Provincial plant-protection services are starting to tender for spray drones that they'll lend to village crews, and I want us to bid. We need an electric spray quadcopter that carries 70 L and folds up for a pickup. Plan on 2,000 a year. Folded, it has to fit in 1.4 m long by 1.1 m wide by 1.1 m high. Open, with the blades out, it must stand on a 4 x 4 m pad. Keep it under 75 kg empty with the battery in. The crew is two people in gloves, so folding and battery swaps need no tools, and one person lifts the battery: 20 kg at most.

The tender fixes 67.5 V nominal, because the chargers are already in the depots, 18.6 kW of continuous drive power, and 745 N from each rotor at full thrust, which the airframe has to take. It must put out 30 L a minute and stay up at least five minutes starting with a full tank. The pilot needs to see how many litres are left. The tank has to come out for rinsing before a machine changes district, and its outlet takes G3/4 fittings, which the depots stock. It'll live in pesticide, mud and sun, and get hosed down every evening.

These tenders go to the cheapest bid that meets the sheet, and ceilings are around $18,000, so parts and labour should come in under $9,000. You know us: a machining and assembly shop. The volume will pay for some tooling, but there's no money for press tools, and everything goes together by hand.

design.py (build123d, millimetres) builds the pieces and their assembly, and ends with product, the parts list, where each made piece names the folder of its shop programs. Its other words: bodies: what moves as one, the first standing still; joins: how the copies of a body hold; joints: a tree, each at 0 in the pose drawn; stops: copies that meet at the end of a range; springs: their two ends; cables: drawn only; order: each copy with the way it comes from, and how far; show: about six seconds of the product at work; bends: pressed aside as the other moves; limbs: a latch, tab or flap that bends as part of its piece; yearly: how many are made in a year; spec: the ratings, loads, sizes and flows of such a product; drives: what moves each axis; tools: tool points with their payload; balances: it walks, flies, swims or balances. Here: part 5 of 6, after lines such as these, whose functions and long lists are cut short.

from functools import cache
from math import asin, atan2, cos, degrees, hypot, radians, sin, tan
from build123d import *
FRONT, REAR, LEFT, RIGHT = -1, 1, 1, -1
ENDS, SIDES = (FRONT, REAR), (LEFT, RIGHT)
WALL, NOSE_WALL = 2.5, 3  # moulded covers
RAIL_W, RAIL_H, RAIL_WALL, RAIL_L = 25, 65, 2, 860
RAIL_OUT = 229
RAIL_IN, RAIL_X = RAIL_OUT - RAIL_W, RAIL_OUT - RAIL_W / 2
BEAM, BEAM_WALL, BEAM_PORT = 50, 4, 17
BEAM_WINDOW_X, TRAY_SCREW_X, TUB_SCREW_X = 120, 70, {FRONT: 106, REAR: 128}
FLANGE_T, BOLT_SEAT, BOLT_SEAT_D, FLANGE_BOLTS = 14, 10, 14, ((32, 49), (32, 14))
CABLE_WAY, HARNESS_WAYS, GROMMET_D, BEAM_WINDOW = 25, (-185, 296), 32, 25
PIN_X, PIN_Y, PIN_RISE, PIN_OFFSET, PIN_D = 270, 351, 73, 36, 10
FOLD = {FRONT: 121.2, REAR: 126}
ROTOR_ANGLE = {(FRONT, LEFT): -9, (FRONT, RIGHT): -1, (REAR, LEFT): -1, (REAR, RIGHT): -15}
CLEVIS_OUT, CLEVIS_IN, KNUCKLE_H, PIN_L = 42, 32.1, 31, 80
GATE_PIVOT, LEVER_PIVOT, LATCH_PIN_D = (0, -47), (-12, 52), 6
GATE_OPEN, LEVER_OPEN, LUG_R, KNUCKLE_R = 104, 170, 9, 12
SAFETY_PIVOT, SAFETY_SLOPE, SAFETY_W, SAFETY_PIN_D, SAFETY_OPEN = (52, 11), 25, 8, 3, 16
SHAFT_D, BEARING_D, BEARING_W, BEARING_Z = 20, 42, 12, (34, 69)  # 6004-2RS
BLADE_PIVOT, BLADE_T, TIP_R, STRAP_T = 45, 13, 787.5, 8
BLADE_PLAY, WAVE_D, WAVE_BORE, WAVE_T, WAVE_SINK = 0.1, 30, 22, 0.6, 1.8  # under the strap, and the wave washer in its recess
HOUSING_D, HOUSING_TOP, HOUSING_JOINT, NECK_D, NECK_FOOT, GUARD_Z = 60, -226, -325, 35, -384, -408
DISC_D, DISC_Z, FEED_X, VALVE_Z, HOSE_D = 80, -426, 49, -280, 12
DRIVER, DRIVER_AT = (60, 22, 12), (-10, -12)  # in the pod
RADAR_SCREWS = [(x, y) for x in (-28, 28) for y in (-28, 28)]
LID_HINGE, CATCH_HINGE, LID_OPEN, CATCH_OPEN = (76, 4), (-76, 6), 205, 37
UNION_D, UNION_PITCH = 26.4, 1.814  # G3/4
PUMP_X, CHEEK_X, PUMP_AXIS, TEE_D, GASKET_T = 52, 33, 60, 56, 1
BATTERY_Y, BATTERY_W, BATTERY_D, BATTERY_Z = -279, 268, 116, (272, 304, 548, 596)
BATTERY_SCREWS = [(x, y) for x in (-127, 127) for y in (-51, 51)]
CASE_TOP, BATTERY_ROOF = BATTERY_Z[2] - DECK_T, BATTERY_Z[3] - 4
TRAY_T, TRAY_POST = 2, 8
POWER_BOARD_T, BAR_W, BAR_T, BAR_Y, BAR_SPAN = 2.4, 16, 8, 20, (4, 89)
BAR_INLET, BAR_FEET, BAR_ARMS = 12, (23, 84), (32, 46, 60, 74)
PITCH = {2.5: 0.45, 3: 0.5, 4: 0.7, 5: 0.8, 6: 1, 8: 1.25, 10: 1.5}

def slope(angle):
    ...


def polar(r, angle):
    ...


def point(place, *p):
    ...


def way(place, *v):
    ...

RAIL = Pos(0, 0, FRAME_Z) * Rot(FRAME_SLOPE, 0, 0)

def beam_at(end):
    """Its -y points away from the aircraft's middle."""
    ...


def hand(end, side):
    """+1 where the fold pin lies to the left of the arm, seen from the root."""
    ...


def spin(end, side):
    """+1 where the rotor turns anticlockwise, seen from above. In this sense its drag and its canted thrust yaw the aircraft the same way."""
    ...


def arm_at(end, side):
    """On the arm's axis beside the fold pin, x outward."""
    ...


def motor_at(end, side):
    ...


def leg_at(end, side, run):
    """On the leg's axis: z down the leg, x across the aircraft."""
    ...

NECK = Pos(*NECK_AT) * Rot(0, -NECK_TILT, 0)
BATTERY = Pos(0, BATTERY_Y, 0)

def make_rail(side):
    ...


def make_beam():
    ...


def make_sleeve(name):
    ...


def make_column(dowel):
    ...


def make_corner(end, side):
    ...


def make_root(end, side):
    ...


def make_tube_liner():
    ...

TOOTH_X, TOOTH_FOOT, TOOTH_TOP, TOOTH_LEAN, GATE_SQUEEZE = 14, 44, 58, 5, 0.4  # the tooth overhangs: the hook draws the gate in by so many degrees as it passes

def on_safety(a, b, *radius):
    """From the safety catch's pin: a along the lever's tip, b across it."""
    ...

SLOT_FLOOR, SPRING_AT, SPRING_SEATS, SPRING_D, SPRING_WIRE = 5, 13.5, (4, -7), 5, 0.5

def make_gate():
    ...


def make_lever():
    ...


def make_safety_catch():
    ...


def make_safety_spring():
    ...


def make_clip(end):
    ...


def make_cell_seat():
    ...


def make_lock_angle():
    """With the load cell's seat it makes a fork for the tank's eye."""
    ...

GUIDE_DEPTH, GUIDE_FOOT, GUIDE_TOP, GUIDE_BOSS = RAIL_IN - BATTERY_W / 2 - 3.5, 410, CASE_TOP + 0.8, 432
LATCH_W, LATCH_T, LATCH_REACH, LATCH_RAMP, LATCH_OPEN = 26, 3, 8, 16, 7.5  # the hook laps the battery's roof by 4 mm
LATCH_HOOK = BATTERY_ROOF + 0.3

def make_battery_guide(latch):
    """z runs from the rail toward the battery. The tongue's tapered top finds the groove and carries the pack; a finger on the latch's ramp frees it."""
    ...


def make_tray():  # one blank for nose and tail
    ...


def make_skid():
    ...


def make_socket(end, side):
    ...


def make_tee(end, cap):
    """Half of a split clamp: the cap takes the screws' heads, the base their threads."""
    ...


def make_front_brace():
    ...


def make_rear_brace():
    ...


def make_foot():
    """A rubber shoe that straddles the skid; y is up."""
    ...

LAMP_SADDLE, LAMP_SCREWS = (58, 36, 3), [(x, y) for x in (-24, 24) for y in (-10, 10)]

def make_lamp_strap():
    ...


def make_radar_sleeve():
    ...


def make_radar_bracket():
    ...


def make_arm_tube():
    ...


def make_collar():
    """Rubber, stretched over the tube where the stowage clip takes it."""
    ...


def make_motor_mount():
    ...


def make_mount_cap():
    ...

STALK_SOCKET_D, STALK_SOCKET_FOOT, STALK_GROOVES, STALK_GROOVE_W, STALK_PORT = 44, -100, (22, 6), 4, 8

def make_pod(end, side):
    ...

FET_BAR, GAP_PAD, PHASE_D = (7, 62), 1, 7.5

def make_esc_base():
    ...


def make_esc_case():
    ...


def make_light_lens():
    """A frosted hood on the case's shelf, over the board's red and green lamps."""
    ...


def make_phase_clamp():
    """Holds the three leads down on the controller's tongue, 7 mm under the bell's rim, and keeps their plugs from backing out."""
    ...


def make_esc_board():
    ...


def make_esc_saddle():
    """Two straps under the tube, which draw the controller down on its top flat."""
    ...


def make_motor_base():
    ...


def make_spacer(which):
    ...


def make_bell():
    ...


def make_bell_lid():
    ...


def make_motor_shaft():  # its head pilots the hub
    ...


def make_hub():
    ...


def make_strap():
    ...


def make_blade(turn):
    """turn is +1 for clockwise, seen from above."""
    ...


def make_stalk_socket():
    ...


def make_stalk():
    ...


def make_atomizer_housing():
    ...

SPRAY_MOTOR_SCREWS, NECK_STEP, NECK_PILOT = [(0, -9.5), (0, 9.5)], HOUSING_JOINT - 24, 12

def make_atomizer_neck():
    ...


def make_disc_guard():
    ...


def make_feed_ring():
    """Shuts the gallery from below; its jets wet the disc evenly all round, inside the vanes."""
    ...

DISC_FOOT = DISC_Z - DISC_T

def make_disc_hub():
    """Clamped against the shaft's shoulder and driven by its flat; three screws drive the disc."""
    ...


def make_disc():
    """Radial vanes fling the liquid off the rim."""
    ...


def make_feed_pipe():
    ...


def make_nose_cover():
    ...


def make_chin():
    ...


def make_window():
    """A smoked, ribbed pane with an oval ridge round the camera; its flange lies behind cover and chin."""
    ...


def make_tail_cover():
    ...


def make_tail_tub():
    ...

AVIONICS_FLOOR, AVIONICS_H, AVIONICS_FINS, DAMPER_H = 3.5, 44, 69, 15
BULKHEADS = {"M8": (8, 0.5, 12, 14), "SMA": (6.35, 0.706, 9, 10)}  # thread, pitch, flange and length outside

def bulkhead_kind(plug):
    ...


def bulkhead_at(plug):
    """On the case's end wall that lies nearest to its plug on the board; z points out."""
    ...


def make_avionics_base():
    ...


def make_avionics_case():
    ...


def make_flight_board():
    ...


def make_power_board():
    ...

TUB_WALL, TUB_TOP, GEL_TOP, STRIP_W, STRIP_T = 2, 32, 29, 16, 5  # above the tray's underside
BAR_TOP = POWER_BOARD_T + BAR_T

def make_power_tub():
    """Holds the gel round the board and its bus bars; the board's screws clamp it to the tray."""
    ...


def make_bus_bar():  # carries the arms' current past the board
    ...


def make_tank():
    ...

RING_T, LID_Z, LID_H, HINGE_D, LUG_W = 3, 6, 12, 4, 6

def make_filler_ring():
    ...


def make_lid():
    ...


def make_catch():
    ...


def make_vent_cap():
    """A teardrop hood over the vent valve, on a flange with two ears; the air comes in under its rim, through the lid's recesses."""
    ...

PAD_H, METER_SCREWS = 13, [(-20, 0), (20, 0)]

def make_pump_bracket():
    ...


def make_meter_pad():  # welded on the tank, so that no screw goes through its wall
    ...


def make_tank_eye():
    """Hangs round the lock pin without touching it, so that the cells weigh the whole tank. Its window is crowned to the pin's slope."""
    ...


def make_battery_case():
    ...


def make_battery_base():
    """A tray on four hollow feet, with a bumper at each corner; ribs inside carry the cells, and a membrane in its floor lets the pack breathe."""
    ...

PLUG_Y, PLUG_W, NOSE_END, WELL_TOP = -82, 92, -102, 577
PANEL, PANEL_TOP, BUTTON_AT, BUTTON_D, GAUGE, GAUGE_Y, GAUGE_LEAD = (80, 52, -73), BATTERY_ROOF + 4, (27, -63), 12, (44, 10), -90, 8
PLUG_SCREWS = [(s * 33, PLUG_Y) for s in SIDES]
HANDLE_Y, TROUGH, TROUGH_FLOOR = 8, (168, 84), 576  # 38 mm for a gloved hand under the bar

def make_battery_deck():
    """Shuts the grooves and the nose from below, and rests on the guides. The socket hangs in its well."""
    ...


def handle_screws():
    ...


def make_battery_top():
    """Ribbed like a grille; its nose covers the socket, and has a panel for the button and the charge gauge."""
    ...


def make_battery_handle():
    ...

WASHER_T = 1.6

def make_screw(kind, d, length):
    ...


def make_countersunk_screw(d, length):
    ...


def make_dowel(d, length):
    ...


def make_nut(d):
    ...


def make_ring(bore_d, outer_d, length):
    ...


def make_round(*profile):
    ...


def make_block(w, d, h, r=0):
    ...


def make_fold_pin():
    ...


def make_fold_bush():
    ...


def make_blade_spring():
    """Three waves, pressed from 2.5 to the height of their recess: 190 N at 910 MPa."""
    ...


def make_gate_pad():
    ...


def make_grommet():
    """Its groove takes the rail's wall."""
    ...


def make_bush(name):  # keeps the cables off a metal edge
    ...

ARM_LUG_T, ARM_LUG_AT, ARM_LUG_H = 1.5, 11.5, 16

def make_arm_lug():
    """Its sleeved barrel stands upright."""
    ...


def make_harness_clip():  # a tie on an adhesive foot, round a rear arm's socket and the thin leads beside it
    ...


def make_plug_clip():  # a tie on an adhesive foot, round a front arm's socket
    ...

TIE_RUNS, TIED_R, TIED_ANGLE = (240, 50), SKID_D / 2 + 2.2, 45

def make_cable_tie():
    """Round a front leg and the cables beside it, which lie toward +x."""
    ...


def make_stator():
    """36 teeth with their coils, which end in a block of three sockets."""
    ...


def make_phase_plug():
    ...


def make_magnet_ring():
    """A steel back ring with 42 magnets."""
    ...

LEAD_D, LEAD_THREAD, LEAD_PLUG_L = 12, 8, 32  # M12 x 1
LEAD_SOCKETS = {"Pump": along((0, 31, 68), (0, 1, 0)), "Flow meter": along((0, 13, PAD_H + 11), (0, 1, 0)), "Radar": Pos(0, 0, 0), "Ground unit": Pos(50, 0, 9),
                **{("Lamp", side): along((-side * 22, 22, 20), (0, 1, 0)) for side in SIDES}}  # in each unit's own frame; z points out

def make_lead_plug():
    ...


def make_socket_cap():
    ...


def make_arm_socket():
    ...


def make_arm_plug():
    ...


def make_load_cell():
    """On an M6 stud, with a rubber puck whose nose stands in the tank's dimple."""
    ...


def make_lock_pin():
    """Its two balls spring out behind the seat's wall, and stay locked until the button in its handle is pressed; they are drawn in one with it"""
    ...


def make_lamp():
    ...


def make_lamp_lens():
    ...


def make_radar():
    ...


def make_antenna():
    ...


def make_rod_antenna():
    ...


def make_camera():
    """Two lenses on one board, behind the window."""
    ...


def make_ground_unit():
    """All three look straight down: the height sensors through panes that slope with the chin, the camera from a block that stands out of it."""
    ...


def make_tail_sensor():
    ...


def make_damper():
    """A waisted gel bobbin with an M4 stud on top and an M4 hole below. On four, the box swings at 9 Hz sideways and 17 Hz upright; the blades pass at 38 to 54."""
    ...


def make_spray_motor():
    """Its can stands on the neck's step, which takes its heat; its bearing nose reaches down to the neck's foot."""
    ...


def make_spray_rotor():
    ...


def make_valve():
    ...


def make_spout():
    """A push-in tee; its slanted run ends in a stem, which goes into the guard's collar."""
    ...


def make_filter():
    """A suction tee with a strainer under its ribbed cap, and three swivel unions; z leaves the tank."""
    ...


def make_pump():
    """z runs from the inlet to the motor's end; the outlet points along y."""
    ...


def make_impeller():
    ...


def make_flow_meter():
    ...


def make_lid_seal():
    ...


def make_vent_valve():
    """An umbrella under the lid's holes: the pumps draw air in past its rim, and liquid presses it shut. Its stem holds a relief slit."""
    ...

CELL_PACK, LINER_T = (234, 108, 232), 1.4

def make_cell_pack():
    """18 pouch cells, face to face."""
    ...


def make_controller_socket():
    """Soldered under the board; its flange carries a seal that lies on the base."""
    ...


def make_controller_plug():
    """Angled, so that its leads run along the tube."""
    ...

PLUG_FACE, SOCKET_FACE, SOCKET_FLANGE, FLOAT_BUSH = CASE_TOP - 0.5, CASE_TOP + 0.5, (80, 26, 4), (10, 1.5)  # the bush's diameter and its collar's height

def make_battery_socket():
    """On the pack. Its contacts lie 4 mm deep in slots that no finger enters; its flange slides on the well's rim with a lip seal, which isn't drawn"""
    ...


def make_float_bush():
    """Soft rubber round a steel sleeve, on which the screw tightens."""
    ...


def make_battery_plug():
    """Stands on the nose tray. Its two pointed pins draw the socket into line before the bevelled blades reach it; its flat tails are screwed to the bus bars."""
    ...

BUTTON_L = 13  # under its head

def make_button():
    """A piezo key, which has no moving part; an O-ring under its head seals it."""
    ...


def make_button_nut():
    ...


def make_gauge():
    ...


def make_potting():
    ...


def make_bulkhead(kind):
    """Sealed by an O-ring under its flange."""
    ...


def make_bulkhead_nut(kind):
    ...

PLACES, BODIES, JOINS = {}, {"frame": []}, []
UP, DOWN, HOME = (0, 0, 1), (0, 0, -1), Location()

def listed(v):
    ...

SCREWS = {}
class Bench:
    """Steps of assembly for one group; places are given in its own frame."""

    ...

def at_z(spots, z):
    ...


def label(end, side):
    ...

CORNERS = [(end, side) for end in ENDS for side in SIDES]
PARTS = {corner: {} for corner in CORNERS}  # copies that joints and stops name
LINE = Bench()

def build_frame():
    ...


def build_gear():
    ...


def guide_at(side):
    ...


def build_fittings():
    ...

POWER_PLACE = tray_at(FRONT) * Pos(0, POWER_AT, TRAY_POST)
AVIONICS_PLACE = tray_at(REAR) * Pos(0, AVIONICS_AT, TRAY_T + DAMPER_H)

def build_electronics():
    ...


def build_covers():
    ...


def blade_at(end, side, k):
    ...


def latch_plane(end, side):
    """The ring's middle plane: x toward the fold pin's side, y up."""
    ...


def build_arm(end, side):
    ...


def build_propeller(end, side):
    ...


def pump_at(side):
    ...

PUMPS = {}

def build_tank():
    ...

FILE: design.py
def build_battery():
    pack = Bench(BATTERY, "battery")
    pack.put("Battery case")
    base = Bench(BATTERY, "battery")
    base.put("Vent membrane", Pos(0, 0, BATTERY_Z[0] + 4 + WALL), UP, join=(base.put("Battery base"), "glue"))
    pack.take("battery base", base, DOWN)  # base, deck and top lie on liquid gaskets, which aren't drawn
    pack.screw("ISO4762", 4, 16, at_z(BATTERY_SCREWS, BATTERY_Z[1] - 4), DOWN)
    module = Bench(BATTERY * Pos(0, 0, BATTERY_Z[1]), "battery")
    cells = module.put("Cell pack", join=("Battery base-1", "glue"))
    for face in ENDS:
        module.put("Gap pad", Plane((0, face * CELL_PACK[1] / 2, CELL_PACK[2] / 2), x_dir=(1, 0, 0), z_dir=(0, face, 0)).location, (0, face, 0), join=(cells, "glue"))
    pack.take("cells", module, UP, 260)
    pack.put("Battery manager", Pos(0, 0, BATTERY_Z[1] + CELL_PACK[2]), UP, join=(cells, "glue"))
    pack.put("Battery deck", HOME, UP)
    pack.put("Battery socket", HOME, UP)
    pack.each("Float bush", at_z(PLUG_SCREWS, WELL_TOP), UP)
    pack.screw("TAPPING", 4.2, 16, at_z(PLUG_SCREWS, WELL_TOP + SOCKET_FLANGE[2] + FLOAT_BUSH[1]), UP)
    top = Bench(BATTERY, "battery")
    top.put("Charge gauge", Pos(0, GAUGE_Y, PANEL_TOP), UP, join=(top.put("Battery top"), "glue"))
    top.each("Battery button", [(*BUTTON_AT, PANEL_TOP)], UP, travel=20)
    top.each("Battery button nut", [(*BUTTON_AT, PANEL_TOP - 1 - WALL)], DOWN)
    top.put("Battery handle", Pos(0, HANDLE_Y, BATTERY_ROOF) * Rot(90, 0, 0), UP)
    top.each("Washer M6", at_z(handle_screws(), BATTERY_ROOF - WALL), DOWN)
    top.screw("ISO7380", 6, 16, at_z(handle_screws(), BATTERY_ROOF - WALL - WASHER_T), DOWN)
    pack.take("battery top", top, UP)
    pack.screw("ISO4762", 4, 16, at_z(BATTERY_SCREWS, BATTERY_Z[2] + 4), UP)
    LINE.take("battery", pack, UP, 400)


build_frame()
build_gear()
build_fittings()
build_electronics()
for corner in CORNERS:
    build_arm(*corner)
build_covers()
build_tank()
for corner in CORNERS:
    build_propeller(*corner)
build_battery()


def copies(piece, shape):
    return [place * shape for place in PLACES[piece]]


if __name__ == "__main__":
    assembly = Compound(children=[
        *copies("Left rail", make_rail(LEFT)),  # Left rail
        *copies("Right rail", make_rail(RIGHT)),  # Right rail
        *copies("Cross beam", make_beam()),  # Cross beam
        *copies("Corner sleeve", make_column(False)),  # Corner sleeve
        *copies("Dowel sleeve", make_column(True)),  # Dowel sleeve
        *copies("Leg sleeve", make_sleeve("Leg sleeve")),  # Leg sleeve
        *copies("Screw sleeve", make_sleeve("Screw sleeve")),  # Screw sleeve
        *copies("Corner front left", make_corner(FRONT, LEFT)),  # Corner front left
        *copies("Leg socket front left", make_socket(FRONT, LEFT)),  # Leg socket front left
        *copies("Corner front right", make_corner(FRONT, RIGHT)),  # Corner front right
        *copies("Leg socket front right", make_socket(FRONT, RIGHT)),  # Leg socket front right
        *copies("Front tee cap", make_tee(FRONT, True)),  # Front tee cap
        *copies("Front tee base", make_tee(FRONT, False)),  # Front tee base
        *copies("Front stowage clip", make_clip(FRONT)),  # Front stowage clip
        *copies("Front pod right half", make_pod(FRONT, LEFT)),  # Front pod right half
        *copies("Front pod left half", make_pod(FRONT, RIGHT)),  # Front pod left half
        *copies("Corner rear left", make_corner(REAR, LEFT)),  # Corner rear left
        *copies("Leg socket rear left", make_socket(REAR, LEFT)),  # Leg socket rear left
        *copies("Corner rear right", make_corner(REAR, RIGHT)),  # Corner rear right
        *copies("Leg socket rear right", make_socket(REAR, RIGHT)),  # Leg socket rear right
        *copies("Rear tee cap", make_tee(REAR, True)),  # Rear tee cap
        *copies("Rear tee base", make_tee(REAR, False)),  # Rear tee base
        *copies("Rear stowage clip", make_clip(REAR)),  # Rear stowage clip
        *copies("Rear pod right half", make_pod(REAR, LEFT)),  # Rear pod right half
        *copies("Rear pod left half", make_pod(REAR, RIGHT)),  # Rear pod left half
        *copies("Arm root front left", make_root(FRONT, LEFT)),  # Arm root front left
        *copies("Arm root front right", make_root(FRONT, RIGHT)),  # Arm root front right
        *copies("Arm root rear left", make_root(REAR, LEFT)),  # Arm root rear left
        *copies("Arm root rear right", make_root(REAR, RIGHT)),  # Arm root rear right
        *copies("Tube liner", make_tube_liner()),  # Tube liner
        *copies("Gate", make_gate()),  # Gate
        *copies("Lever", make_lever()),  # Lever
        *copies("Safety catch", make_safety_catch()),  # Safety catch
        *copies("Safety spring", make_safety_spring()),  # Safety spring
        *copies("Load cell seat", make_cell_seat()),  # Load cell seat
        *copies("Tank lock angle", make_lock_angle()),  # Tank lock angle
        *copies("Battery guide", make_battery_guide(False)),  # Battery guide
        *copies("Battery latch guide", make_battery_guide(True)),  # Battery latch guide
        *copies("Tray", make_tray()),  # Tray
        *copies("Skid", make_skid()),  # Skid
        *copies("Front brace", make_front_brace()),  # Front brace
        *copies("Rear brace", make_rear_brace()),  # Rear brace
        *copies("Foot", make_foot()),  # Foot
        *copies("Lamp strap", make_lamp_strap()),  # Lamp strap
        *copies("Radar sleeve", make_radar_sleeve()),  # Radar sleeve
        *copies("Radar bracket", make_radar_bracket()),  # Radar bracket
        *copies("Arm collar", make_collar()),  # Arm collar
        *copies("Motor mount", make_motor_mount()),  # Motor mount
        *copies("Mount cap", make_mount_cap()),  # Mount cap
        *copies("Controller base", make_esc_base()),  # Controller base
        *copies("Controller case", make_esc_case()),  # Controller case
        *copies("Controller board", make_esc_board()),  # Controller board
        *copies("Controller saddle", make_esc_saddle()),  # Controller saddle
        *copies("Light lens", make_light_lens()),  # Light lens
        *copies("Phase clamp", make_phase_clamp()),  # Phase clamp
        *copies("Motor base", make_motor_base()),  # Motor base
        *copies("Outer spacer", make_spacer("outer")),  # Outer spacer
        *copies("Inner spacer", make_spacer("inner")),  # Inner spacer
        *copies("Bell", make_bell()),  # Bell
        *copies("Bell lid", make_bell_lid()),  # Bell lid
        *copies("Motor shaft", make_motor_shaft()),  # Motor shaft
        *copies("Propeller hub", make_hub()),  # Propeller hub
        *copies("Propeller strap", make_strap()),  # Propeller strap
        *copies("Stalk socket", make_stalk_socket()),  # Stalk socket
        *copies("Stalk", make_stalk()),  # Stalk
        *copies("Atomizer housing", make_atomizer_housing()),  # Atomizer housing
        *copies("Atomizer neck", make_atomizer_neck()),  # Atomizer neck
        *copies("Disc guard", make_disc_guard()),  # Disc guard
        *copies("Feed ring", make_feed_ring()),  # Feed ring
        *copies("Atomizer disc", make_disc()),  # Atomizer disc
        *copies("Disc hub", make_disc_hub()),  # Disc hub
        *copies("Feed pipe", make_feed_pipe()),  # Feed pipe
        *copies("Nose cover", make_nose_cover()),  # Nose cover
        *copies("Chin", make_chin()),  # Chin
        *copies("Window", make_window()),  # Window
        *copies("Tail cover", make_tail_cover()),  # Tail cover
        *copies("Tail tub", make_tail_tub()),  # Tail tub
        *copies("Avionics base", make_avionics_base()),  # Avionics base
        *copies("Avionics case", make_avionics_case()),  # Avionics case
        *copies("Flight board", make_flight_board()),  # Flight board
        *copies("Power board", make_power_board()),  # Power board
        *copies("Bus bar", make_bus_bar()),  # Bus bar
        *copies("Power tub", make_power_tub()),  # Power tub
        *copies("Tank", make_tank()),  # Tank
        *copies("Filler ring", make_filler_ring()),  # Filler ring
        *copies("Lid", make_lid()),  # Lid
        *copies("Lid catch", make_catch()),  # Lid catch
        *copies("Vent cap", make_vent_cap()),  # Vent cap
        *copies("Pump bracket", make_pump_bracket()),  # Pump bracket
        *copies("Meter pad", make_meter_pad()),  # Meter pad
        *copies("Tank eye", make_tank_eye()),  # Tank eye
        *copies("Battery case", make_battery_case()),  # Battery case
        *copies("Battery base", make_battery_base()),  # Battery base
        *copies("Battery top", make_battery_top()),  # Battery top
        *copies("Battery deck", make_battery_deck()),  # Battery deck
        *copies("Battery handle", make_battery_handle()),  # Battery handle
        *copies("Lock nut M4", make_nut(4)),  # Lock nut M4
        *copies("Lock nut M5", make_nut(5)),  # Lock nut M5
        *copies("Lock nut M8", make_nut(8)),  # Lock nut M8
        *copies("Washer M6", make_ring(6.4, 12, WASHER_T)),  # Washer M6
        *copies("Washer M8", make_ring(8.4, 16, WASHER_T)),  # Washer M8
        *copies("Wave washer", make_ring(6.4, 12, 0.5)),  # Wave washer
        *copies("Latch pin", make_dowel(LATCH_PIN_D, 20)),  # Latch pin
        *copies("Safety pin", make_dowel(SAFETY_PIN_D, 20)),  # Safety pin
        *copies("Blade spring", make_blade_spring()),  # Blade spring
        *copies("Insert M3", make_round((1.5, 0), (2, 0), (2, -4), (1.5, -4))),  # Insert M3
        *copies("Stand-off", make_ring(3, 4.2, TRAY_POST)),  # Stand-off
        *copies("Bearing outer ring", make_ring(27.6, BEARING_D, BEARING_W)),  # Bearing outer ring
        *copies("Bearing inner ring", make_ring(SHAFT_D, 27, BEARING_W)),  # Bearing inner ring
        *copies("Lid pin", make_ring(0, HINGE_D, 60)),  # Lid pin
        *copies("Catch pin", make_ring(0, HINGE_D, 40)),  # Catch pin
        *copies("Fold pin", make_fold_pin()),  # Fold pin
        *copies("Fold bush", make_fold_bush()),  # Fold bush
        *copies("Shaft washer", make_ring(6.4, 26, 2)),  # Shaft washer
        *copies("Disc washer", make_ring(3.2, 9, 0.8)),  # Disc washer
        *copies("Blade sleeve", make_ring(8.2, 12, BLADE_T + 2 + BLADE_PLAY + WAVE_SINK)),  # Blade sleeve
        *copies("Blade washer", make_ring(12.1, 36, 1)),  # Blade washer
        *copies("Blade CW", make_blade(1)),  # Blade CW
        *copies("Blade CCW", make_blade(-1)),  # Blade CCW
        *copies("Arm tube", make_arm_tube()),  # Arm tube
        *copies("Stator", make_stator()),  # Stator
        *copies("Magnet ring", make_magnet_ring()),  # Magnet ring
        *copies("Gate pad", make_gate_pad()),  # Gate pad
        *copies("Grommet", make_grommet()),  # Grommet
        *copies("Edge bush", make_bush("Edge bush")),  # Edge bush
        *copies("Vent membrane", make_ring(0, 14, 0.4)),  # Vent membrane
        *copies("M8 socket", make_bulkhead("M8")),  # M8 socket
        *copies("M8 socket nut", make_bulkhead_nut("M8")),  # M8 socket nut
        *copies("SMA socket", make_bulkhead("SMA")),  # SMA socket
        *copies("SMA socket nut", make_bulkhead_nut("SMA")),  # SMA socket nut
        *copies("Corner liner", make_bush("Corner liner")),  # Corner liner
        *copies("Cable sleeve", make_ring(6, STALK_PORT + 0.04, 18)),  # Cable sleeve
        *copies("Harness clip", make_harness_clip()),  # Harness clip
        *copies("Plug clip", make_plug_clip()),  # Plug clip
        *copies("Cable tie", make_cable_tie()),  # Cable tie
        *copies("Arm lug", make_arm_lug()),  # Arm lug
        *copies("Potting gel", make_potting()),  # Potting gel
        *copies("Gap pad", make_block(CELL_PACK[0], CELL_PACK[2], LINER_T)),  # Gap pad
        *copies("Thermal pad", make_block(FET_BAR[0] - 0.5, FET_BAR[1] - 2, 1.2 * GAP_PAD)),  # Thermal pad
        *copies("Controller socket", make_controller_socket()),  # Controller socket
        *copies("Controller plug", make_controller_plug()),  # Controller plug
        *copies("Arm socket", make_arm_socket()),  # Arm socket
        *copies("Arm plug", make_arm_plug()),  # Arm plug
        *copies("Lead plug", make_lead_plug()),  # Lead plug
        *copies("Socket cap", make_socket_cap()),  # Socket cap
        *copies("Phase plug", make_phase_plug()),  # Phase plug
        *copies("Load cell", make_load_cell()),  # Load cell
        *copies("Tank lock pin", make_lock_pin()),  # Tank lock pin
        *copies("Lamp", make_lamp()),  # Lamp
        *copies("Lamp lens", make_lamp_lens()),  # Lamp lens
        *copies("Radar", make_radar()),  # Radar
        *copies("Satellite antenna", make_antenna()),  # Satellite antenna
        *copies("Rod antenna", make_rod_antenna()),  # Rod antenna
        *copies("Camera", make_camera()),  # Camera
        *copies("Ground unit", make_ground_unit()),  # Ground unit
        *copies("Rear sensor", make_tail_sensor()),  # Rear sensor
        *copies("Damper", make_damper()),  # Damper
        *copies("Atomizer motor", make_spray_motor()),  # Atomizer motor

        *copies("Atomizer motor shaft", make_spray_rotor()),  # Atomizer motor shaft
        *copies("Atomizer driver", make_block(*DRIVER, 2)),  # Atomizer driver
        *copies("Valve", make_valve()),  # Valve
        *copies("Spout", make_spout()),  # Spout
        *copies("Filter", make_filter()),  # Filter
        *copies("Pump", make_pump()),  # Pump
        *copies("Pump impeller", make_impeller()),  # Pump impeller
        *copies("Flow meter", make_flow_meter()),  # Flow meter
        *copies("Gasket", make_ring(UNION_D, 33, GASKET_T)),  # Gasket
        *copies("Lid seal", make_lid_seal()),  # Lid seal
        *copies("Vent valve", make_vent_valve()),  # Vent valve
        *copies("Cell pack", make_cell_pack()),  # Cell pack
        *copies("Battery manager", make_block(190, 84, 26, 3)),  # Battery manager
        *copies("Battery plug", make_battery_plug()),  # Battery plug
        *copies("Battery socket", make_battery_socket()),  # Battery socket
        *copies("Float bush", make_float_bush()),  # Float bush
        *copies("Battery button", make_button()),  # Battery button
        *copies("Battery button nut", make_button_nut()),  # Battery button nut
        *copies("Charge gauge", make_gauge()),  # Charge gauge
        *copies("Button screw M3x6", make_screw("ISO7380", 3, 6)),  # Button screw M3x6
        *copies("Button screw M3x8", make_screw("ISO7380", 3, 8)),  # Button screw M3x8
        *copies("Button screw M4x10", make_screw("ISO7380", 4, 10)),  # Button screw M4x10
        *copies("Button screw M4x35", make_screw("ISO7380", 4, 35)),  # Button screw M4x35
        *copies("Button screw M4x6", make_screw("ISO7380", 4, 6)),  # Button screw M4x6
        *copies("Button screw M5x10", make_screw("ISO7380", 5, 10)),  # Button screw M5x10
        *copies("Button screw M5x12", make_screw("ISO7380", 5, 12)),  # Button screw M5x12
        *copies("Button screw M5x35", make_screw("ISO7380", 5, 35)),  # Button screw M5x35
        *copies("Button screw M5x45", make_screw("ISO7380", 5, 45)),  # Button screw M5x45
        *copies("Button screw M6x12", make_screw("ISO7380", 6, 12)),  # Button screw M6x12
        *copies("Button screw M6x16", make_screw("ISO7380", 6, 16)),  # Button screw M6x16
        *copies("Button screw M8x35", make_screw("ISO7380", 8, 35)),  # Button screw M8x35
        *copies("Cap screw M3x10", make_screw("ISO4762", 3, 10)),  # Cap screw M3x10
        *copies("Cap screw M3x35", make_screw("ISO4762", 3, 35)),  # Cap screw M3x35
        *copies("Cap screw M4x10", make_screw("ISO4762", 4, 10)),  # Cap screw M4x10
        *copies("Cap screw M4x12", make_screw("ISO4762", 4, 12)),  # Cap screw M4x12
        *copies("Cap screw M4x16", make_screw("ISO4762", 4, 16)),  # Cap screw M4x16
        *copies("Cap screw M4x8", make_screw("ISO4762", 4, 8)),  # Cap screw M4x8
        *copies("Cap screw M5x20", make_screw("ISO4762", 5, 20)),  # Cap screw M5x20
        *copies("Cap screw M5x35", make_screw("ISO4762", 5, 35)),  # Cap screw M5x35
        *copies("Cap screw M5x8", make_screw("ISO4762", 5, 8)),  # Cap screw M5x8
        *copies("Cap screw M6x20", make_screw("ISO4762", 6, 20)),  # Cap screw M6x20
        *copies("Cap screw M6x75", make_screw("ISO4762", 6, 75)),  # Cap screw M6x75
        *copies("Cap screw M8x50", make_screw("ISO4762", 8, 50)),  # Cap screw M8x50
        *copies("Cap screw M8x60", make_screw("ISO4762", 8, 60)),  # Cap screw M8x60
        *copies("Countersunk screw M5x12", make_countersunk_screw(5, 12)),  # Countersunk screw M5x12
        *copies("Tapping screw 2.9x13", make_screw("TAPPING", 2.9, 13)),  # Tapping screw 2.9x13
        *copies("Tapping screw 2.9x9.5", make_screw("TAPPING", 2.9, 9.5)),  # Tapping screw 2.9x9.5
        *copies("Tapping screw 3.5x13", make_screw("TAPPING", 3.5, 13)),  # Tapping screw 3.5x13
        *copies("Tapping screw 3.5x16", make_screw("TAPPING", 3.5, 16)),  # Tapping screw 3.5x16
        *copies("Tapping screw 3.5x9.5", make_screw("TAPPING", 3.5, 9.5)),  # Tapping screw 3.5x9.5
        *copies("Tapping screw 4.2x13", make_screw("TAPPING", 4.2, 13)),  # Tapping screw 4.2x13
        *copies("Tapping screw 4.2x16", make_screw("TAPPING", 4.2, 16)),  # Tapping screw 4.2x16
        *copies("Tapping screw 4.2x19", make_screw("TAPPING", 4.2, 19)),  # Tapping screw 4.2x19
        *copies("Tapping screw 4.2x38", make_screw("TAPPING", 4.2, 38)),  # Tapping screw 4.2x38
        *copies("Tapping screw 4.2x9.5", make_screw("TAPPING", 4.2, 9.5)),  # Tapping screw 4.2x9.5
    ])


# ---------------------------------------------------------------- product

def made(folder, material, finish):
    return {"folder": folder, "material": material, "finish": finish}


def unit(name, finish, material, grams, threads=()):
    return {"bought": name, "finish": finish, "material": material, "grams": grams, **({"threads": threads} if threads else {})}


def thread(male, d, start, end, pitch=None):
    return {"male": male, "d": d, "pitch": pitch or PITCH[d], "from": list(start), "to": list(end)}


def lead_thread(*names):
    return [thread(True, LEAD_D, point(LEAD_SOCKETS[name], 0, 0, 0), point(LEAD_SOCKETS[name], 0, 0, LEAD_THREAD), 1) for name in names]


def screw_unit(kind, d, length):
    """The M8 bolts of corners and blades are high-tensile and zinc-flake coated, the others stainless."""
    name = f"{kind} {'' if kind == 'TAPPING' else 'M'}{d}x{length}"
    return {"bought": f"{name} 10.9", "finish": "zinc steel"} if d == 8 else {"bought": name, "finish": "stainless steel"}


PIECES = {
    "Left rail": made("left_rail", "aluminium 6061-T6", "#232323 paint"),
    "Right rail": made("right_rail", "aluminium 6061-T6", "#232323 paint"),
    "Cross beam": made("cross_beam", "aluminium 6061-T6", "black anodised aluminium"),
    "Corner sleeve": made("corner_sleeve", "aluminium 7075-T6", "aluminium"),
    "Dowel sleeve": made("dowel_sleeve", "aluminium 7075-T6", "aluminium"),
    "Leg sleeve": made("leg_sleeve", "aluminium 6061-T6", "aluminium"),
    "Screw sleeve": made("screw_sleeve", "aluminium 6061-T6", "aluminium"),
    "Corner front left": made("corner_front_left", "aluminium 6061-T6", "#2e2e2e paint"),
    "Leg socket front left": made("leg_socket_front_left", "aluminium A380", "#2e2e2e paint"),
    "Corner front right": made("corner_front_right", "aluminium 6061-T6", "#2e2e2e paint"),
    "Leg socket front right": made("leg_socket_front_right", "aluminium A380", "#2e2e2e paint"),
    "Front tee cap": made("front_tee_cap", "PA6-GF30", "#2e2e2e plastic"),
    "Front tee base": made("front_tee_base", "PA6-GF30", "#2e2e2e plastic"),
    "Front stowage clip": made("front_stowage_clip", "PA6-GF30", "#2e2e2e plastic"),
    "Front pod right half": made("front_pod_right_half", "PA6", "#383838 plastic"),
    "Front pod left half": made("front_pod_left_half", "PA6", "#383838 plastic"),
    "Corner rear left": made("corner_rear_left", "aluminium 6061-T6", "#2e2e2e paint"),
    "Leg socket rear left": made("leg_socket_rear_left", "aluminium A380", "#2e2e2e paint"),
    "Corner rear right": made("corner_rear_right", "aluminium 6061-T6", "#2e2e2e paint"),
    "Leg socket rear right": made("leg_socket_rear_right", "aluminium A380", "#2e2e2e paint"),
    "Rear tee cap": made("rear_tee_cap", "PA6-GF30", "#2e2e2e plastic"),
    "Rear tee base": made("rear_tee_base", "PA6-GF30", "#2e2e2e plastic"),
    "Rear stowage clip": made("rear_stowage_clip", "PA6-GF30", "#2e2e2e plastic"),
    "Rear pod right half": made("rear_pod_right_half", "PA6", "#383838 plastic"),
    "Rear pod left half": made("rear_pod_left_half", "PA6", "#383838 plastic"),
    "Arm root front left": made("arm_root_front_left", "aluminium 6061-T6", "#2e2e2e paint"),
    "Arm root front right": made("arm_root_front_right", "aluminium 6061-T6", "#2e2e2e paint"),
    "Arm root rear left": made("arm_root_rear_left", "aluminium 6061-T6", "#2e2e2e paint"),
    "Arm root rear right": made("arm_root_rear_right", "aluminium 6061-T6", "#2e2e2e paint"),
    "Tube liner": made("tube_liner", "aluminium 6061-T6", "black anodised aluminium"),
    "Gate": made("gate", "aluminium 6061-T6", "#2e2e2e paint"),
    "Lever": made("lever", "aluminium 6061-T6", "#2e2e2e paint"),
    "Safety catch": made("safety_catch", "PA6-GF30", "#2e2e2e plastic"),
    "Safety spring": made("safety_spring", "stainless steel 304", "stainless steel"),
    "Load cell seat": made("load_cell_seat", "aluminium 6063-T6", "#232323 paint"),
    "Tank lock angle": made("tank_lock_angle", "aluminium 6063-T6", "#232323 paint"),
    "Battery guide": made("battery_guide", "PA6-GF30", "#2e2e2e plastic"),
    "Battery latch guide": made("battery_latch_guide", "PA6-GF30", "#2e2e2e plastic"),
    "Tray": made("tray", "aluminium 5052-H32", "aluminium"),
    "Skid": made("skid", "aluminium 6061-T6", "#1c1c1c paint"),
    "Front brace": made("front_brace", "aluminium 6061-T6", "#232323 paint"),
    "Rear brace": made("rear_brace", "aluminium 6061-T6", "#1c1c1c paint"),
    "Foot": made("foot", "rubber EPDM", "#2e2e2e plastic"),
    "Lamp strap": made("lamp_strap", "PA6-GF30", "#2e2e2e plastic"),
    "Radar sleeve": made("radar_sleeve", "aluminium 6063-T6", "#2e2e2e paint"),
    "Radar bracket": made("radar_bracket", "aluminium 5052-H32", "#2e2e2e paint"),
    "Arm collar": made("arm_collar", "rubber EPDM", "#3c3c3c plastic"),
    "Motor mount": made("motor_mount", "aluminium 6061-T6", "black anodised aluminium"),
    "Mount cap": made("mount_cap", "aluminium 6061-T6", "black anodised aluminium"),
    "Controller base": made("controller_base", "aluminium A380", "#8f8f8f paint"),
    "Controller case": made("controller_case", "aluminium A380", "#8f8f8f paint"),
    "Controller board": made("controller_board", "FR4", "green"),
    "Controller saddle": made("controller_saddle", "PA6-GF30", "#2e2e2e plastic"),
    "Light lens": made("light_lens", "PC", "clear"),
    "Phase clamp": made("phase_clamp", "PA6-GF30", "#2e2e2e plastic"),
    "Motor base": made("motor_base", "aluminium A380", "#232323 paint"),
    "Outer spacer": made("outer_spacer", "aluminium 6061-T6", "aluminium"),
    "Inner spacer": made("inner_spacer", "aluminium 6061-T6", "aluminium"),
    "Bell": made("bell", "aluminium A380", "#8f8f8f paint"),
    "Bell lid": made("bell_lid", "PA6-GF30", "#939393 plastic"),
    "Motor shaft": made("motor_shaft", "stainless steel 303", "stainless steel"),
    "Propeller hub": made("propeller_hub", "aluminium 7075-T6", "#8f8f8f paint"),
    "Propeller strap": made("propeller_strap", "aluminium 7075-T6", "#a0a0a0 paint"),
    "Stalk socket": made("stalk_socket", "aluminium 6061-T6", "#232323 paint"),
    "Stalk": made("stalk", "aluminium 6061-T6", "#232323 paint"),
    "Atomizer housing": made("atomizer_housing", "PA6-GF30", "#2e2e2e plastic"),
    "Atomizer neck": made("atomizer_neck", "aluminium A380", "#2e2e2e paint"),
    "Disc guard": made("disc_guard", "PA6-GF30", "#2e2e2e plastic"),
    "Feed ring": made("feed_ring", "acetal (POM)", "#2e2e2e plastic"),
    "Atomizer disc": made("atomizer_disc", "acetal (POM)", "#2e2e2e plastic"),
    "Disc hub": made("disc_hub", "stainless steel 303", "stainless steel"),
    "Feed pipe": made("feed_pipe", "stainless steel 316", "#232323 paint"),
    "Nose cover": made("nose_cover", "ASA", "#ff7a2e plastic"),
    "Chin": made("chin", "ASA", "#707070 plastic"),
    "Window": made("window", "PC", "#1e1e1e plastic"),
    "Tail cover": made("tail_cover", "ASA", "#ff7a2e plastic"),
    "Tail tub": made("tail_tub", "ASA", "#505050 plastic"),
    "Avionics base": made("avionics_base", "aluminium A380", "#8f8f8f paint"),
    "Avionics case": made("avionics_case", "aluminium A380", "#8f8f8f paint"),
    "Flight board": made("flight_board", "FR4", "green"),
    "Power board": made("power_board", "FR4", "green"),
    "Bus bar": made("bus_bar", "copper", "tin"),
    "Power tub": made("power_tub", "PC-ABS V0", "#202020 plastic"),
    "Tank": made("tank", "HDPE", "#d4d4d4 plastic"),
    "Filler ring": made("filler_ring", "HDPE", "#3a3a3a plastic"),
    "Lid": made("lid", "PA6-GF30", "#3a3a3a plastic"),
    "Lid catch": made("lid_catch", "PA6-GF30", "#3a3a3a plastic"),
    "Vent cap": made("vent_cap", "PA6-GF30", "#3a3a3a plastic"),
    "Pump bracket": made("pump_bracket", "HDPE", "#2e2e2e plastic"),
    "Meter pad": made("meter_pad", "HDPE", "#2e2e2e plastic"),
    "Tank eye": made("tank_eye", "HDPE", "#d4d4d4 plastic"),
    "Battery case": made("battery_case", "aluminium 6063-T6", "#767676 paint"),
    "Battery base": made("battery_base", "PC-ABS V0", "#767676 plastic"),
    "Battery top": made("battery_top", "PC-ABS V0", "#606060 plastic"),
    "Battery deck": made("battery_deck", "PC-ABS V0", "#606060 plastic"),
    "Battery handle": made("battery_handle", "aluminium 6061-T6", "#404040 paint"),
    "Lock nut M4": {"bought": "ISO10511 M4"},
    "Lock nut M5": {"bought": "ISO7040 M5"},
    "Lock nut M8": {"bought": "ISO7040 M8"},
    "Washer M6": {"bought": "ISO7089 M6"},
    "Washer M8": {"bought": "ISO7089 M8"},
    "Wave washer": {"bought": "DIN137 M6"},
    "Latch pin": {"bought": "ISO2338 6x20"},
    "Safety pin": {"bought": "ISO2338 3x20"},
    "Blade spring": unit("wave spring washer 22 x 30 x 0.6, three waves, free height 2.5, stainless, full hard", "stainless steel", "stainless spring steel 301", 1.5),
    "Insert M3": {"bought": "INSERT M3x4"},
    "Stand-off": {"bought": "STANDOFF M3x8"},
    "Bearing outer ring": {"bought": "BEARING 6004"},
    "Bearing inner ring": {"bought": "BEARING 6004"},
    "Lid pin": unit("knurled pin 4 x 60, stainless", "stainless steel", "stainless steel 304", 6),
    "Catch pin": unit("knurled pin 4 x 40, stainless", "stainless steel", "stainless steel 304", 4),
    "Fold pin": unit("ISO 7379 shoulder screw 10 x 80, M8, class 12.9, zinc flake", "zinc steel", "alloy steel 42CrMo4", 62, [thread(True, 8, (0, 0, -PIN_L), (0, 0, -PIN_L - 13))]),
    "Fold bush": unit("flanged PTFE-lined bronze bush 10 x 12 x 17", "bronze", "phosphor bronze", 6),
    "Shaft washer": unit("thrust washer 6.4 x 26 x 2, hardened stainless", "stainless steel", "stainless steel 420", 8),
    "Disc washer": unit("ISO 7093 wide washer 3.2 x 9 x 0.8, stainless", "stainless steel", "stainless steel 304", 0.4),
    "Blade sleeve": unit("spacer bush 8.2 x 12 x 16.9, stainless", "stainless steel", "stainless steel 304", 7),
    "Blade washer": unit("PTFE-faced steel thrust washer 12 x 36 x 1", "#d8d8d8 plastic", "steel", 6),
    "Blade CW": unit("62 x 20 inch carbon folding propeller blade, CW", "#3d3d3d plastic", "carbon fibre", 340),
    "Blade CCW": unit("62 x 20 inch carbon folding propeller blade, CCW", "#3d3d3d plastic", "carbon fibre", 340),
    "Arm tube": unit("roll-wrapped octagonal carbon tube 52 x 2.5 with glass face plies, cut and drilled", "#161616 plastic", "carbon fibre", 555),
    "Stator": unit("frameless outrunner motor 140 x 34, 46 rpm/V, 67.5 V 4650 W, with three 8 mm sockets", "copper", "steel", 1480),
    "Magnet ring": unit("frameless outrunner motor 140 x 34, 46 rpm/V, 67.5 V 4650 W, with three 8 mm sockets", "steel", "steel", 720),
    "Gate pad": unit("NBR strip 16 x 4, 70 Shore A, self-adhesive", "black rubber", "rubber NBR", 3),
    "Grommet": unit("open grommet 28 x 32 x 2", "black rubber", "rubber EPDM", 2),
    "Edge bush": unit("ribbed nylon cable bush for a 25 mm hole", "#202020 plastic", "PA6", 1),
    "Vent membrane": unit("self-adhesive vent patch 14 mm, membrane on polyester backing, oleophobic, IP67", "white plastic", "PET", 0.1),
    "M8 socket": unit("keyed M8 panel socket, 6 poles, IP67, with 100 mm lead and JST GH plug", "nickel", "brass", 9, [thread(True, 8, (0, 0, -1), (0, 0, -8), BULKHEADS["M8"][1])]),
    "M8 socket nut": unit("panel nut M8 x 0.5", "nickel", "brass", 1, [thread(False, 8, (0, 0, 0), (0, 0, 2.5), BULKHEADS["M8"][1])]),
    "SMA socket": unit("SMA bulkhead socket, IP67, with 150 mm lead and SMA plug", "gold", "brass", 5, [thread(True, BULKHEADS["SMA"][0], (0, 0, -1), (0, 0, -8), BULKHEADS["SMA"][1])]),
    "SMA socket nut": unit("panel nut 1/4-36", "gold", "brass", 0.5, [thread(False, BULKHEADS["SMA"][0], (0, 0, 0), (0, 0, 2.5), BULKHEADS["SMA"][1])]),
    "Corner liner": unit("ribbed nylon cable bush for a 25 mm hole, 39 long", "#202020 plastic", "PA6", 2),
    "Cable sleeve": unit("silicone cable sleeve 6 x 8 x 18", "black rubber", "silicone", 0.5),
    "Harness clip": unit("cable tie 4.8 mm on an adhesive mount 28 x 28", "#202020 plastic", "PA6", 6),
    "Plug clip": unit("cable tie 4.8 mm on an adhesive mount 28 x 23", "#202020 plastic", "PA6", 4),
    "Cable tie": unit("cable tie 4 x 150, UV black", "#1c1c1c plastic", "PA6", 0.6),
    "Arm lug": unit("tinned copper cable lug 10 mm2, M5, 90 degrees", "copper", "copper", 5),
    "Potting gel": unit("re-enterable polyurethane potting gel, V0, 300 ml", "#5a6a78 plastic", "polyurethane", 290),
    "Gap pad": unit("insulating thermal gap pad 1.4 mm, 2 W/mK, self-adhesive", "#7a8fb0 plastic", "silicone", 140),
    "Thermal pad": unit("thermal gap pad 60 x 6.5 x 1.2, 6 W/mK", "#7a8fb0 plastic", "silicone", 1.5),
    "Controller socket": unit("keyed board socket 100 V, 2 x 150 A (300 A for 30 s), 2 x 20 A and 4 signal contacts, IP67", "#202020 plastic", "PA6-GF30 V0", 18),
    "Controller plug": unit("keyed angled cable plug 100 V, 2 x 150 A (300 A for 30 s), 2 x 20 A and 4 signal contacts, IP67", "#202020 plastic", "PA6-GF30 V0", 26),
    "Arm socket": unit("keyed locking in-line socket 20 mm, 100 V, 2 x 100 A (250 A for 10 s) and 2 signal contacts, IP67", "#202020 plastic", "PA6-GF30 V0", 28),
    "Arm plug": unit("keyed locking in-line plug 20 mm, 100 V, 2 x 100 A (250 A for 10 s) and 2 signal contacts, IP67", "#202020 plastic", "PA6-GF30 V0", 22),
    "Lead plug": unit("keyed M12 cable plug, 4 poles, 250 V 4 A, IP67", "#202020 plastic", "PA6", 14, [thread(False, LEAD_D, (0, 0, 1), (0, 0, LEAD_THREAD), 1)]),
    "Socket cap": unit("M12 sealing cap, IP67", "#202020 plastic", "PA6", 2, [thread(False, LEAD_D, (0, 0, 1), (0, 0, LEAD_THREAD), 1)]),
    "Phase plug": unit("sealed 8 mm bullet plug for 16 mm2, 150 A (300 A for 30 s)", "#202020 plastic", "copper", 7),
    "Load cell": unit("button load cell 100 kg with overload stop and rubber puck, 3.3 V", "#2e2e2e plastic", "aluminium", 40, [thread(True, 6, (0, 0, 0), (0, 0, -6))]),
    "Tank lock pin": unit("self-locking ball lock pin 6 x 40, hardened stainless, with black handle", "#2e2e2e plastic", "stainless steel 420", 15),
    "Lamp": unit("LED flood lamp 36-90 V 75 W, switched over CAN, IP67, with tube saddle", "#2e2e2e paint", "aluminium", 230, [thread(False, 4, (*at, 0.5), (*at, 12)) for at in LAMP_SCREWS] + lead_thread(("Lamp", LEFT), ("Lamp", RIGHT))),
    "Lamp lens": unit("24-fold LED lens plate 48 x 78", "#e4e4e4 plastic", "PC", 6),
    "Radar": unit("rotating 77 GHz obstacle and terrain radar, 12 V 12 W, CAN", "#333333 plastic", "PC", 620, [thread(False, 4, (*at, 0), (*at, -9)) for at in RADAR_SCREWS] + lead_thread("Radar")),
    "Satellite antenna": unit("active helical GNSS RTK antenna, 3.3 V", "#383838 plastic", "PC", 35, [thread(False, 5, (6, 0, 0), (6, 0, 10))]),
    "Rod antenna": unit("868 MHz flexible dipole antenna, 165 mm", "#2a2a2a plastic", "TPU", 18),
    "Camera": unit("stereo camera module 1920 x 1080, 120 degrees, with depth processor and video link, 5 V 3 W", "#151515 plastic", "PC", 55),
    "Ground unit": unit("downward camera with two height sensors, 12 V 3 W, CAN", "#1a1a1a plastic", "PC", 70, lead_thread("Ground unit")),
    "Rear sensor": unit("rear radar sensor, 12 V 2 W, CAN", "#2a2a2a plastic", "PC", 40, [thread(False, 3, (x, 0, 0), (x, 0, 7)) for x in (-20, 20)]),
    "Damper": unit("waisted silicone gel mount 15 x 15, 0.55 N/mm sideways and 1.9 N/mm upright, M4 male and female", "black rubber", "steel", 6, [thread(False, 4, (0, 0, 0), (0, 0, 5)), thread(True, 4, (0, 0, DAMPER_H), (0, 0, DAMPER_H + 7))]),
    "Atomizer motor": unit("sealed brushless motor 3674 with bearing nose, 67.5 V 650 W, 12000 rpm", "black paint", "aluminium", 390, [thread(False, 3, (*at, NECK_FOOT + WALL), (*at, NECK_FOOT + WALL + 6)) for at in SPRAY_MOTOR_SCREWS]),
    "Atomizer motor shaft": unit("sealed brushless motor 3674 with bearing nose, 67.5 V 650 W, 12000 rpm", "stainless steel", "steel", 55, [thread(False, 3, (0, 0, DISC_FOOT + 0.3), (0, 0, DISC_FOOT + 10))]),
    "Atomizer driver": unit("brushless driver 90 V 20 A with valve output, PWM inputs, potted in an aluminium tray", "black anodised aluminium", "aluminium", 38),
    "Valve": unit("solenoid valve 12 V 4 W, normally shut, 12 mm push-in, FKM", "#2e2e2e plastic", "PP", 60),
    "Spout": unit("push-in tee 12 mm with a 10 mm stem and O-ring, one end shut", "#2e2e2e plastic", "PP", 8),
    "Filter": unit("suction filter tee with three hand unions, 50 mesh, G3/4", "#2e2e2e plastic", "PP", 250, [thread(False, UNION_D, (s * PUMP_X, 0, PUMP_AXIS), (s * (PUMP_X - 16), 0, PUMP_AXIS), UNION_PITCH) for s in SIDES] + [thread(True, UNION_D, (0, 0, PAD_H + 1), (0, 0, 1), UNION_PITCH)]),
    "Pump": unit("magnetic-drive impeller pump with brushless motor and driver, 67.5 V 200 W, 20 L/min, CAN", "#2e2e2e plastic", "PP", 480, [thread(True, UNION_D, (0, 0, 0), (0, 0, -14), UNION_PITCH)] + lead_thread("Pump")),
    "Pump impeller": unit("magnetic-drive impeller pump with brushless motor and driver, 67.5 V 200 W, 20 L/min, CAN", "white plastic", "PP", 70),
    "Flow meter": unit("two-channel electromagnetic flow meter, 12 V 1 W, CAN", "#2a2a2a plastic", "PP", 190, lead_thread("Flow meter")),
    "Gasket": unit("FKM flat gasket G3/4, 1.2 thick", "black rubber", "rubber FKM", 1),
    "Lid seal": unit("closed-cell EPDM foam seal ring 8.2 x 4.2", "black rubber", "foam", 4),
    "Vent valve": unit("FKM umbrella valve 22 mm, opens inward at 5 mbar, with relief at 100 mbar", "black rubber", "rubber FKM", 1),
    "Cell pack": unit("18S1P lithium-ion pouch cell module, 67.5 V 38 Ah", "aluminium", "lithium cells", 13300),
    "Battery manager": unit("potted 18S battery management module 400 A (900 A for 10 s) with protection, precharge switch, fuse, thermistors, inputs for key and interlock, and gauge output", "#24502c plastic", "FR4", 620),
    "Battery plug": unit("blind-mate four-blade power plug 100 V 400 A (900 A for 10 s) with guide pins, flat 80 mm2 tails, and CAN and interlock contacts", "#202020 plastic", "PA6-GF30 V0", 190),
    "Battery socket": unit("sealed finger-safe blind-mate four-blade power socket 100 V 400 A (900 A for 10 s) with CAN and interlock contacts", "#202020 plastic", "PA6-GF30 V0", 90),
    "Float bush": unit("silicone isolator bush 4.4 x 10 x 5.5 with collar and steel sleeve", "black rubber", "silicone", 1),
    "Battery button": unit("piezo push button 12 mm, 24 V 0.2 A, IP68, with lead and plug", "aluminium", "aluminium", 6, [thread(True, BUTTON_D, (0, 0, -1), (0, 0, -BUTTON_L), 1)]),
    "Battery button nut": unit("panel nut M12 x 1", "nickel", "brass", 1.5, [thread(False, BUTTON_D, (0, 0, 0), (0, 0, 2.5), 1)]),
    "Charge gauge": unit("self-adhesive four-LED charge gauge 44 x 10, 3.3 V, IP67, with lead and plug", "#303030 plastic", "PET", 2),
    **{name: screw_unit(*size) for name, size in SCREWS.items()},
}


def hinge(name, on, moves, place, at=(0, 0, 0), axis=UP, **more):
    return {"name": name, "type": "hinge", "on": on, "moves": moves, "at": listed(point(place, *at)), "axis": listed(way(place, *axis)), **more}


def drive(joint, by, rated, peak, rpm):
    return {"joint": joint, "by": by, "rated": rated, "peak": peak, "speed": 6 * rpm, "brake": False}


LEVER_FREE, BLADE_SWING = 90, (-114, 121)
STOWED = {FRONT: (-15, -84, 98), REAR: (0, -95, 87)}  # rotor and blades, laid along the arm to fold it


def stowed(end, side):
    name, (rotor, first, second) = label(end, side), STOWED[end]
    return {f"{name} rotor": rotor - spin(end, side) * ROTOR_ANGLE[end, side], f"{name} blade 1": first, f"{name} blade 2": second}


def before_folding(end, side):
    """The latch is open and the blades are stowed; the front arm folds first, and the rear one's whip antenna bends past its blades."""
    first = {**before_folding(FRONT, side), f"{label(FRONT, side)} fold": FOLD[FRONT]} if end == REAR else {}
    return {**first, f"{label(end, side)} lever": LEVER_FREE, f"{label(end, side)} gate": GATE_OPEN, **stowed(end, side)}


JOINTS, DRIVES, STOPS, SPRINGS = [], [], [], []
for end, side in CORNERS:
    name, parts, s, latch = label(end, side), PARTS[end, side], hand(end, side), latch_plane(end, side)
    JOINTS += [
        hinge(f"{name} lever", "frame", f"{name} lever", latch, (*LEVER_PIVOT, 0), range=[0, LEVER_OPEN], after={f"{name} safety catch": SAFETY_OPEN, f"{name} gate": -GATE_SQUEEZE}, holds_by=[parts["safety"], parts["gate"]]),
        hinge(f"{name} safety catch", f"{name} lever", f"{name} safety catch", latch, (*SAFETY_PIVOT, 0), range=[0, SAFETY_OPEN]),
        hinge(f"{name} gate", "frame", f"{name} gate", latch, (*GATE_PIVOT, 0), DOWN, range=[-GATE_SQUEEZE, GATE_OPEN], after={f"{name} lever": LEVER_FREE}, holds_by=[parts["lever"], parts["gate"]]),
        hinge(f"{name} fold", "frame", f"{name} arm", arm_at(end, side), (0, s * PIN_OFFSET, 0), (0, 0, s), range=[0, FOLD[end]],
              after=before_folding(end, side), holds_by=[parts["pad"], parts["root"]]),  # folded, the clip's lips hold the collar
        hinge(f"{name} rotor", f"{name} arm", f"{name} rotor", motor_at(end, side), axis=(0, 0, spin(end, side))),
        *(hinge(f"{name} blade {k + 1}", f"{name} rotor", f"{name} blade {k + 1}", blade_at(end, side, k), axis=(0, 0, spin(end, side)), range=list(BLADE_SWING), holds_by=parts["blade", k]) for k in (0, 1))]
    DRIVES.append(drive(f"{name} rotor", [parts["stator"], parts["magnets"]], 22, 50, 2400))  # 0.208 N m an ampere: 106 A and 240 A
    seats = [[f"{name} {body}", listed(point(latch, *on_safety(SPRING_AT, b), 0))] for body, b in zip(("lever", "safety catch"), SPRING_SEATS)]
    SPRINGS.append({"copy": parts["spring"], "from": seats[0], "to": seats[1]})
    STOPS += [{"joint": f"{name} fold", "at": 0, "between": [parts["root"], parts["corner"]]}, {"joint": f"{name} fold", "at": FOLD[end], "between": [parts["collar"], parts["clip"]]}]
    if end == REAR:
        JOINTS += [hinge(f"{name} disc", f"{name} arm", f"{name} disc", motor_at(end, side), (0, 0, DISC_Z)), hinge(f"{name[5:]} pump", "frame", f"{name[5:]} impeller", pump_at(side))]
        DRIVES += [drive(f"{name} disc", parts["spray"], 0.5, 0.8, 12000), drive(f"{name[5:]} pump", PUMPS[side], 0.2, 0.4, 9000)]
JOINTS += [
    hinge("lid catch", "frame", "catch", NECK, (CATCH_HINGE[0], 0, CATCH_HINGE[1]), (0, -1, 0), range=[0, CATCH_OPEN], holds_by=["Lid catch-1", "Lid-1"]),
    hinge("lid", "frame", "lid", NECK, (LID_HINGE[0], 0, LID_HINGE[1]), (0, 1, 0), range=[0, LID_OPEN], after={"lid catch": CATCH_OPEN}, holds_by=["Lid catch-1", "Lid-1"]),
    {"name": "battery", "type": "slide", "on": "frame", "moves": "battery", "at": [0, BATTERY_Y, BATTERY_Z[2]], "axis": list(UP), "range": [0, 380], "comes_out": True,
     "after": {"battery latch": LATCH_OPEN}, "holds_by": "hand"}]  # let go, it slides home on its guides
LIMBS = [{"name": "battery latch", "of": "Battery latch guide-1", "box": [[-LATCH_W, CASE_TOP + 1, GUIDE_DEPTH - 5], [LATCH_W, LATCH_HOOK + 20, GUIDE_DEPTH + 10]],
          "at": listed(point(guide_at(LEFT), 0, CASE_TOP, GUIDE_DEPTH - LATCH_T / 2)), "axis": listed(way(guide_at(LEFT), -1, 0, 0)), "range": [0, LATCH_OPEN]}]

# Supply rails
#   67.5 V, 400 A (900 A for 10 s): cells, battery manager (fuse, precharge, main switch), the pack's socket, the blade plug and its flat tails, two bus bars
#     4 x 80 A (210 A for 10 s): a pair of 10 mm2 leads to each controller's plug; its three phases, 16 mm2, drive that arm's rotor with 106 A (240 A); no brakes or encoders
#     2 x 10 A, fused on the rear controllers: to the atomizer drivers, which drive the disc motors and the valves
#     2 x 3 A, fused on the power board: the pumps, with their own drivers; 2 x 1.1 A, fused: the lamps
#   12 V A, B and C, 1 A each, from the power board: radar; flight board and rear sensor; ground unit and flow meter
#   5 V and 3.3 V, from the flight board: receivers with their antennas, two radios; through a current limiter each: camera (0.9 A), load cells (50 mA a side), rear sensor (12 V, 0.3 A)
#   12 V on each controller: its red and green lamps, which show heading and whether the rotors are armed
# The flight board commands the four rotors over one CAN bus, and pumps, lamps, sensors and battery over another; each rear controller passes PWM to its atomizer driver.
# The button on the pack wakes the battery manager, which lives off the cells. It shuts its switch only while the plug's short blade closes the interlock, so a pack in the hand is dead.
# The button or a stop from the handset opens that switch. The pack is charged off the aircraft, so no board here holds a charger.
# Cables to pumps and lamps carry a CAN pair, which ends in the small plug beside their supply plug
# Every lead of the power board parts at a sealed plug outside the gel: the arms' in line under the nose cover, the others at their units.
# The phase leads are potted in the controller's notches, clamped on its tongue, and plugged into the stator.
CABLES, BLACK, RED, PALE = [], "black rubber", "#a02018 plastic", "#e6e6e6 plastic"


def on(body, place, *spots):
    return [(body, point(place, *spot)) for spot in spots]

def cable(d, finish, *stretches):
    """Straight between its corners and rounded at each to 3.2 diameters; a corner that has a heading of its own lies on a curve."""
    corners = [corner for stretch in stretches for corner in stretch]
    runs = [b[1] - a[1] for a, b in zip(corners, corners[1:])]
    needs = [0, *(0 if len(c) > 2 else max(3.2 * slope(a.get_angle(b) / 2), 0.5) * d for c, a, b in zip(corners[1:], runs, runs[1:])), 0]
    shares = [0.97 * run.length / max(a + b, 0.97 * run.length) for run, a, b in zip(runs, needs, needs[1:])]
    through = [[*corners[0], runs[0]]]
    for k, ((body, at, *heading), before, after) in enumerate(zip(corners[1:], runs, runs[1:])):
        reach = needs[k + 1] * min(shares[k:k + 2])
        through += [[body, at, *heading]] if heading else [[body, at - before.normalized() * reach, before], [body, at + after.normalized() * reach, after]]
    through.append([*corners[-1], runs[-1]])
    CABLES.append({"d": d, "finish": finish, "through": [[body, listed(at), listed(heading.normalized())] for body, at, heading in through]})


def fixed(place, *spots):
    return on("frame", place, *spots)


LANES = {"plus": (-3.6, 4.5), "minus": (3.6, 4.5), "bus": (0, 8.5), "hose": (0, -4.2), "coax": (7.6, -0.5), "avionics": (-6.8, -0.5)}  # side by side in rail, beam and arm
COIL_R, COIL_PITCH, COIL_FROM, COIL_TURNS = 13, 120, 62, 3.75  # 65 mm of slack in the tube, which the fold draws out
STRAP_D = 3.5  # the battery's flat copper braids, 24 wide


def on_beam(end, side, *spots):
    return fixed(beam_at(end), *((-end * side * x, y, z) for x, y, z in spots))


def off_power_board(x, y, over=0):
    """Up through the gel, and so far over the tub's rim."""
    return fixed(POWER_PLACE, (x, y, POWER_BOARD_T + 4), (x, y, TUB_TOP - TRAY_POST + 5 + over))


def off_bus_bar(end, side, pole):
    """From the outer lugs to the near side, from the inner ones across."""
    k = (2 + (end == FRONT)) if pole == side else (end == REAR)
    x, y, z = pole * BAR_ARMS[k], BAR_Y - ARM_LUG_AT, BAR_TOP + ARM_LUG_H + (32 if end == FRONT and pole == side else 18)
    across = [(side * 30, y + 8 * (end + side / 2), z + 3), *[(side * 80, y - 8, z + 13)] * (end == FRONT)]
    return fixed(POWER_PLACE, (x, y, BAR_TOP + 4), (x, y, z), *across * (pole != side))


def over_guide(side, a, b):
    """From the nose, under the cover's horn."""
    return fixed(HOME, (side * (172 + a), -392, CASE_TOP + 12 + b), (side * (172 + a), -305, CASE_TOP + 16.5 + b), (side * (172 + a), -250, CASE_TOP + 16.5 + b))


def through_rail(side, lane):
    """In and out at 45 degrees through the grommets."""
    (a, b), (front, rear), wall = LANES[lane], HARNESS_WAYS, RAIL_IN + RAIL_WALL / 2
    shift = max(-7, min(7, -1.4 * a))
    spots = [(x, way_u + inward * (shift + x - wall)) for way_u, inward, xs in ((front, 1, (wall - 20, RAIL_X + a)), (rear, -1, (RAIL_X + a, wall - 20))) for x in xs]
    return fixed(RAIL, *((side * x, u, b) for x, u in spots))


def on_coil(turns):
    """It opens over its first turn and closes over its last."""
    r = COIL_R * sin(radians(90 * min(1, turns, COIL_TURNS - turns))) ** 2
    return Vector(COIL_FROM + COIL_PITCH * turns, *polar(r, 360 * turns))


def into_arm(end, side, lane, face, slant=0, reach=52):
    """In at one of the beam's windows and out through the corner, then in an open coil along the tube."""
    (a, b), s, arm, place = LANES[lane], hand(end, side), f"{label(end, side)} arm", arm_at(end, side)
    corners = [(BEAM_WINDOW_X + a * face + ((BEAM - BEAM_WALL) / 2 - y * face) * slope(slant), y, b) for y in (face * reach, a)]
    beam = on_beam(end, side, *corners, (RAIL_OUT + FLANGE_T + 12, a, b))
    turns = [k / 8 for k in range(int(8 * COIL_TURNS) + 1)]
    return beam + on(arm, place, (40, s * a, b)) + [(arm, point(place, *(on_coil(t) + (0, s * a, b))), way(place, *(on_coil(t + 0.002) - on_coil(t)))) for t in turns]


def along_tube(end, side, *spot):
    place = motor_at(end, side)
    return [(f"{label(end, side)} arm", point(place, *spot), way(place, 1, 0, 0))]


def to_avionics(plug):
    length = BULKHEADS[bulkhead_kind(plug)][3]
    return fixed(AVIONICS_PLACE * bulkhead_at(plug), (0, 0, length + 28), (0, 0, length))


def to_unit(unit, place, run=18):
    return fixed(place * LEAD_SOCKETS[unit], (0, 0, LEAD_PLUG_L + run), (0, 0, LEAD_PLUG_L))


def over_rear_beam(side, lane):
    return on_beam(REAR, side, (165 + 4 * lane, 44, 20), (160 + 4 * lane, 26, 32), (150 + 4 * lane, -30, 32))


def down_leg(side, offset, *runs):
    return [corner for run in runs for corner in fixed(leg_at(FRONT, side, run), (-side * 10, -offset, 0))]


def in_tie(side, run, shift=0):
    return [corner for past in (5, -5) for corner in fixed(leg_at(FRONT, side, run + past), (*polar(TIED_R, -90 - side * (TIED_ANGLE + shift)), 0))]
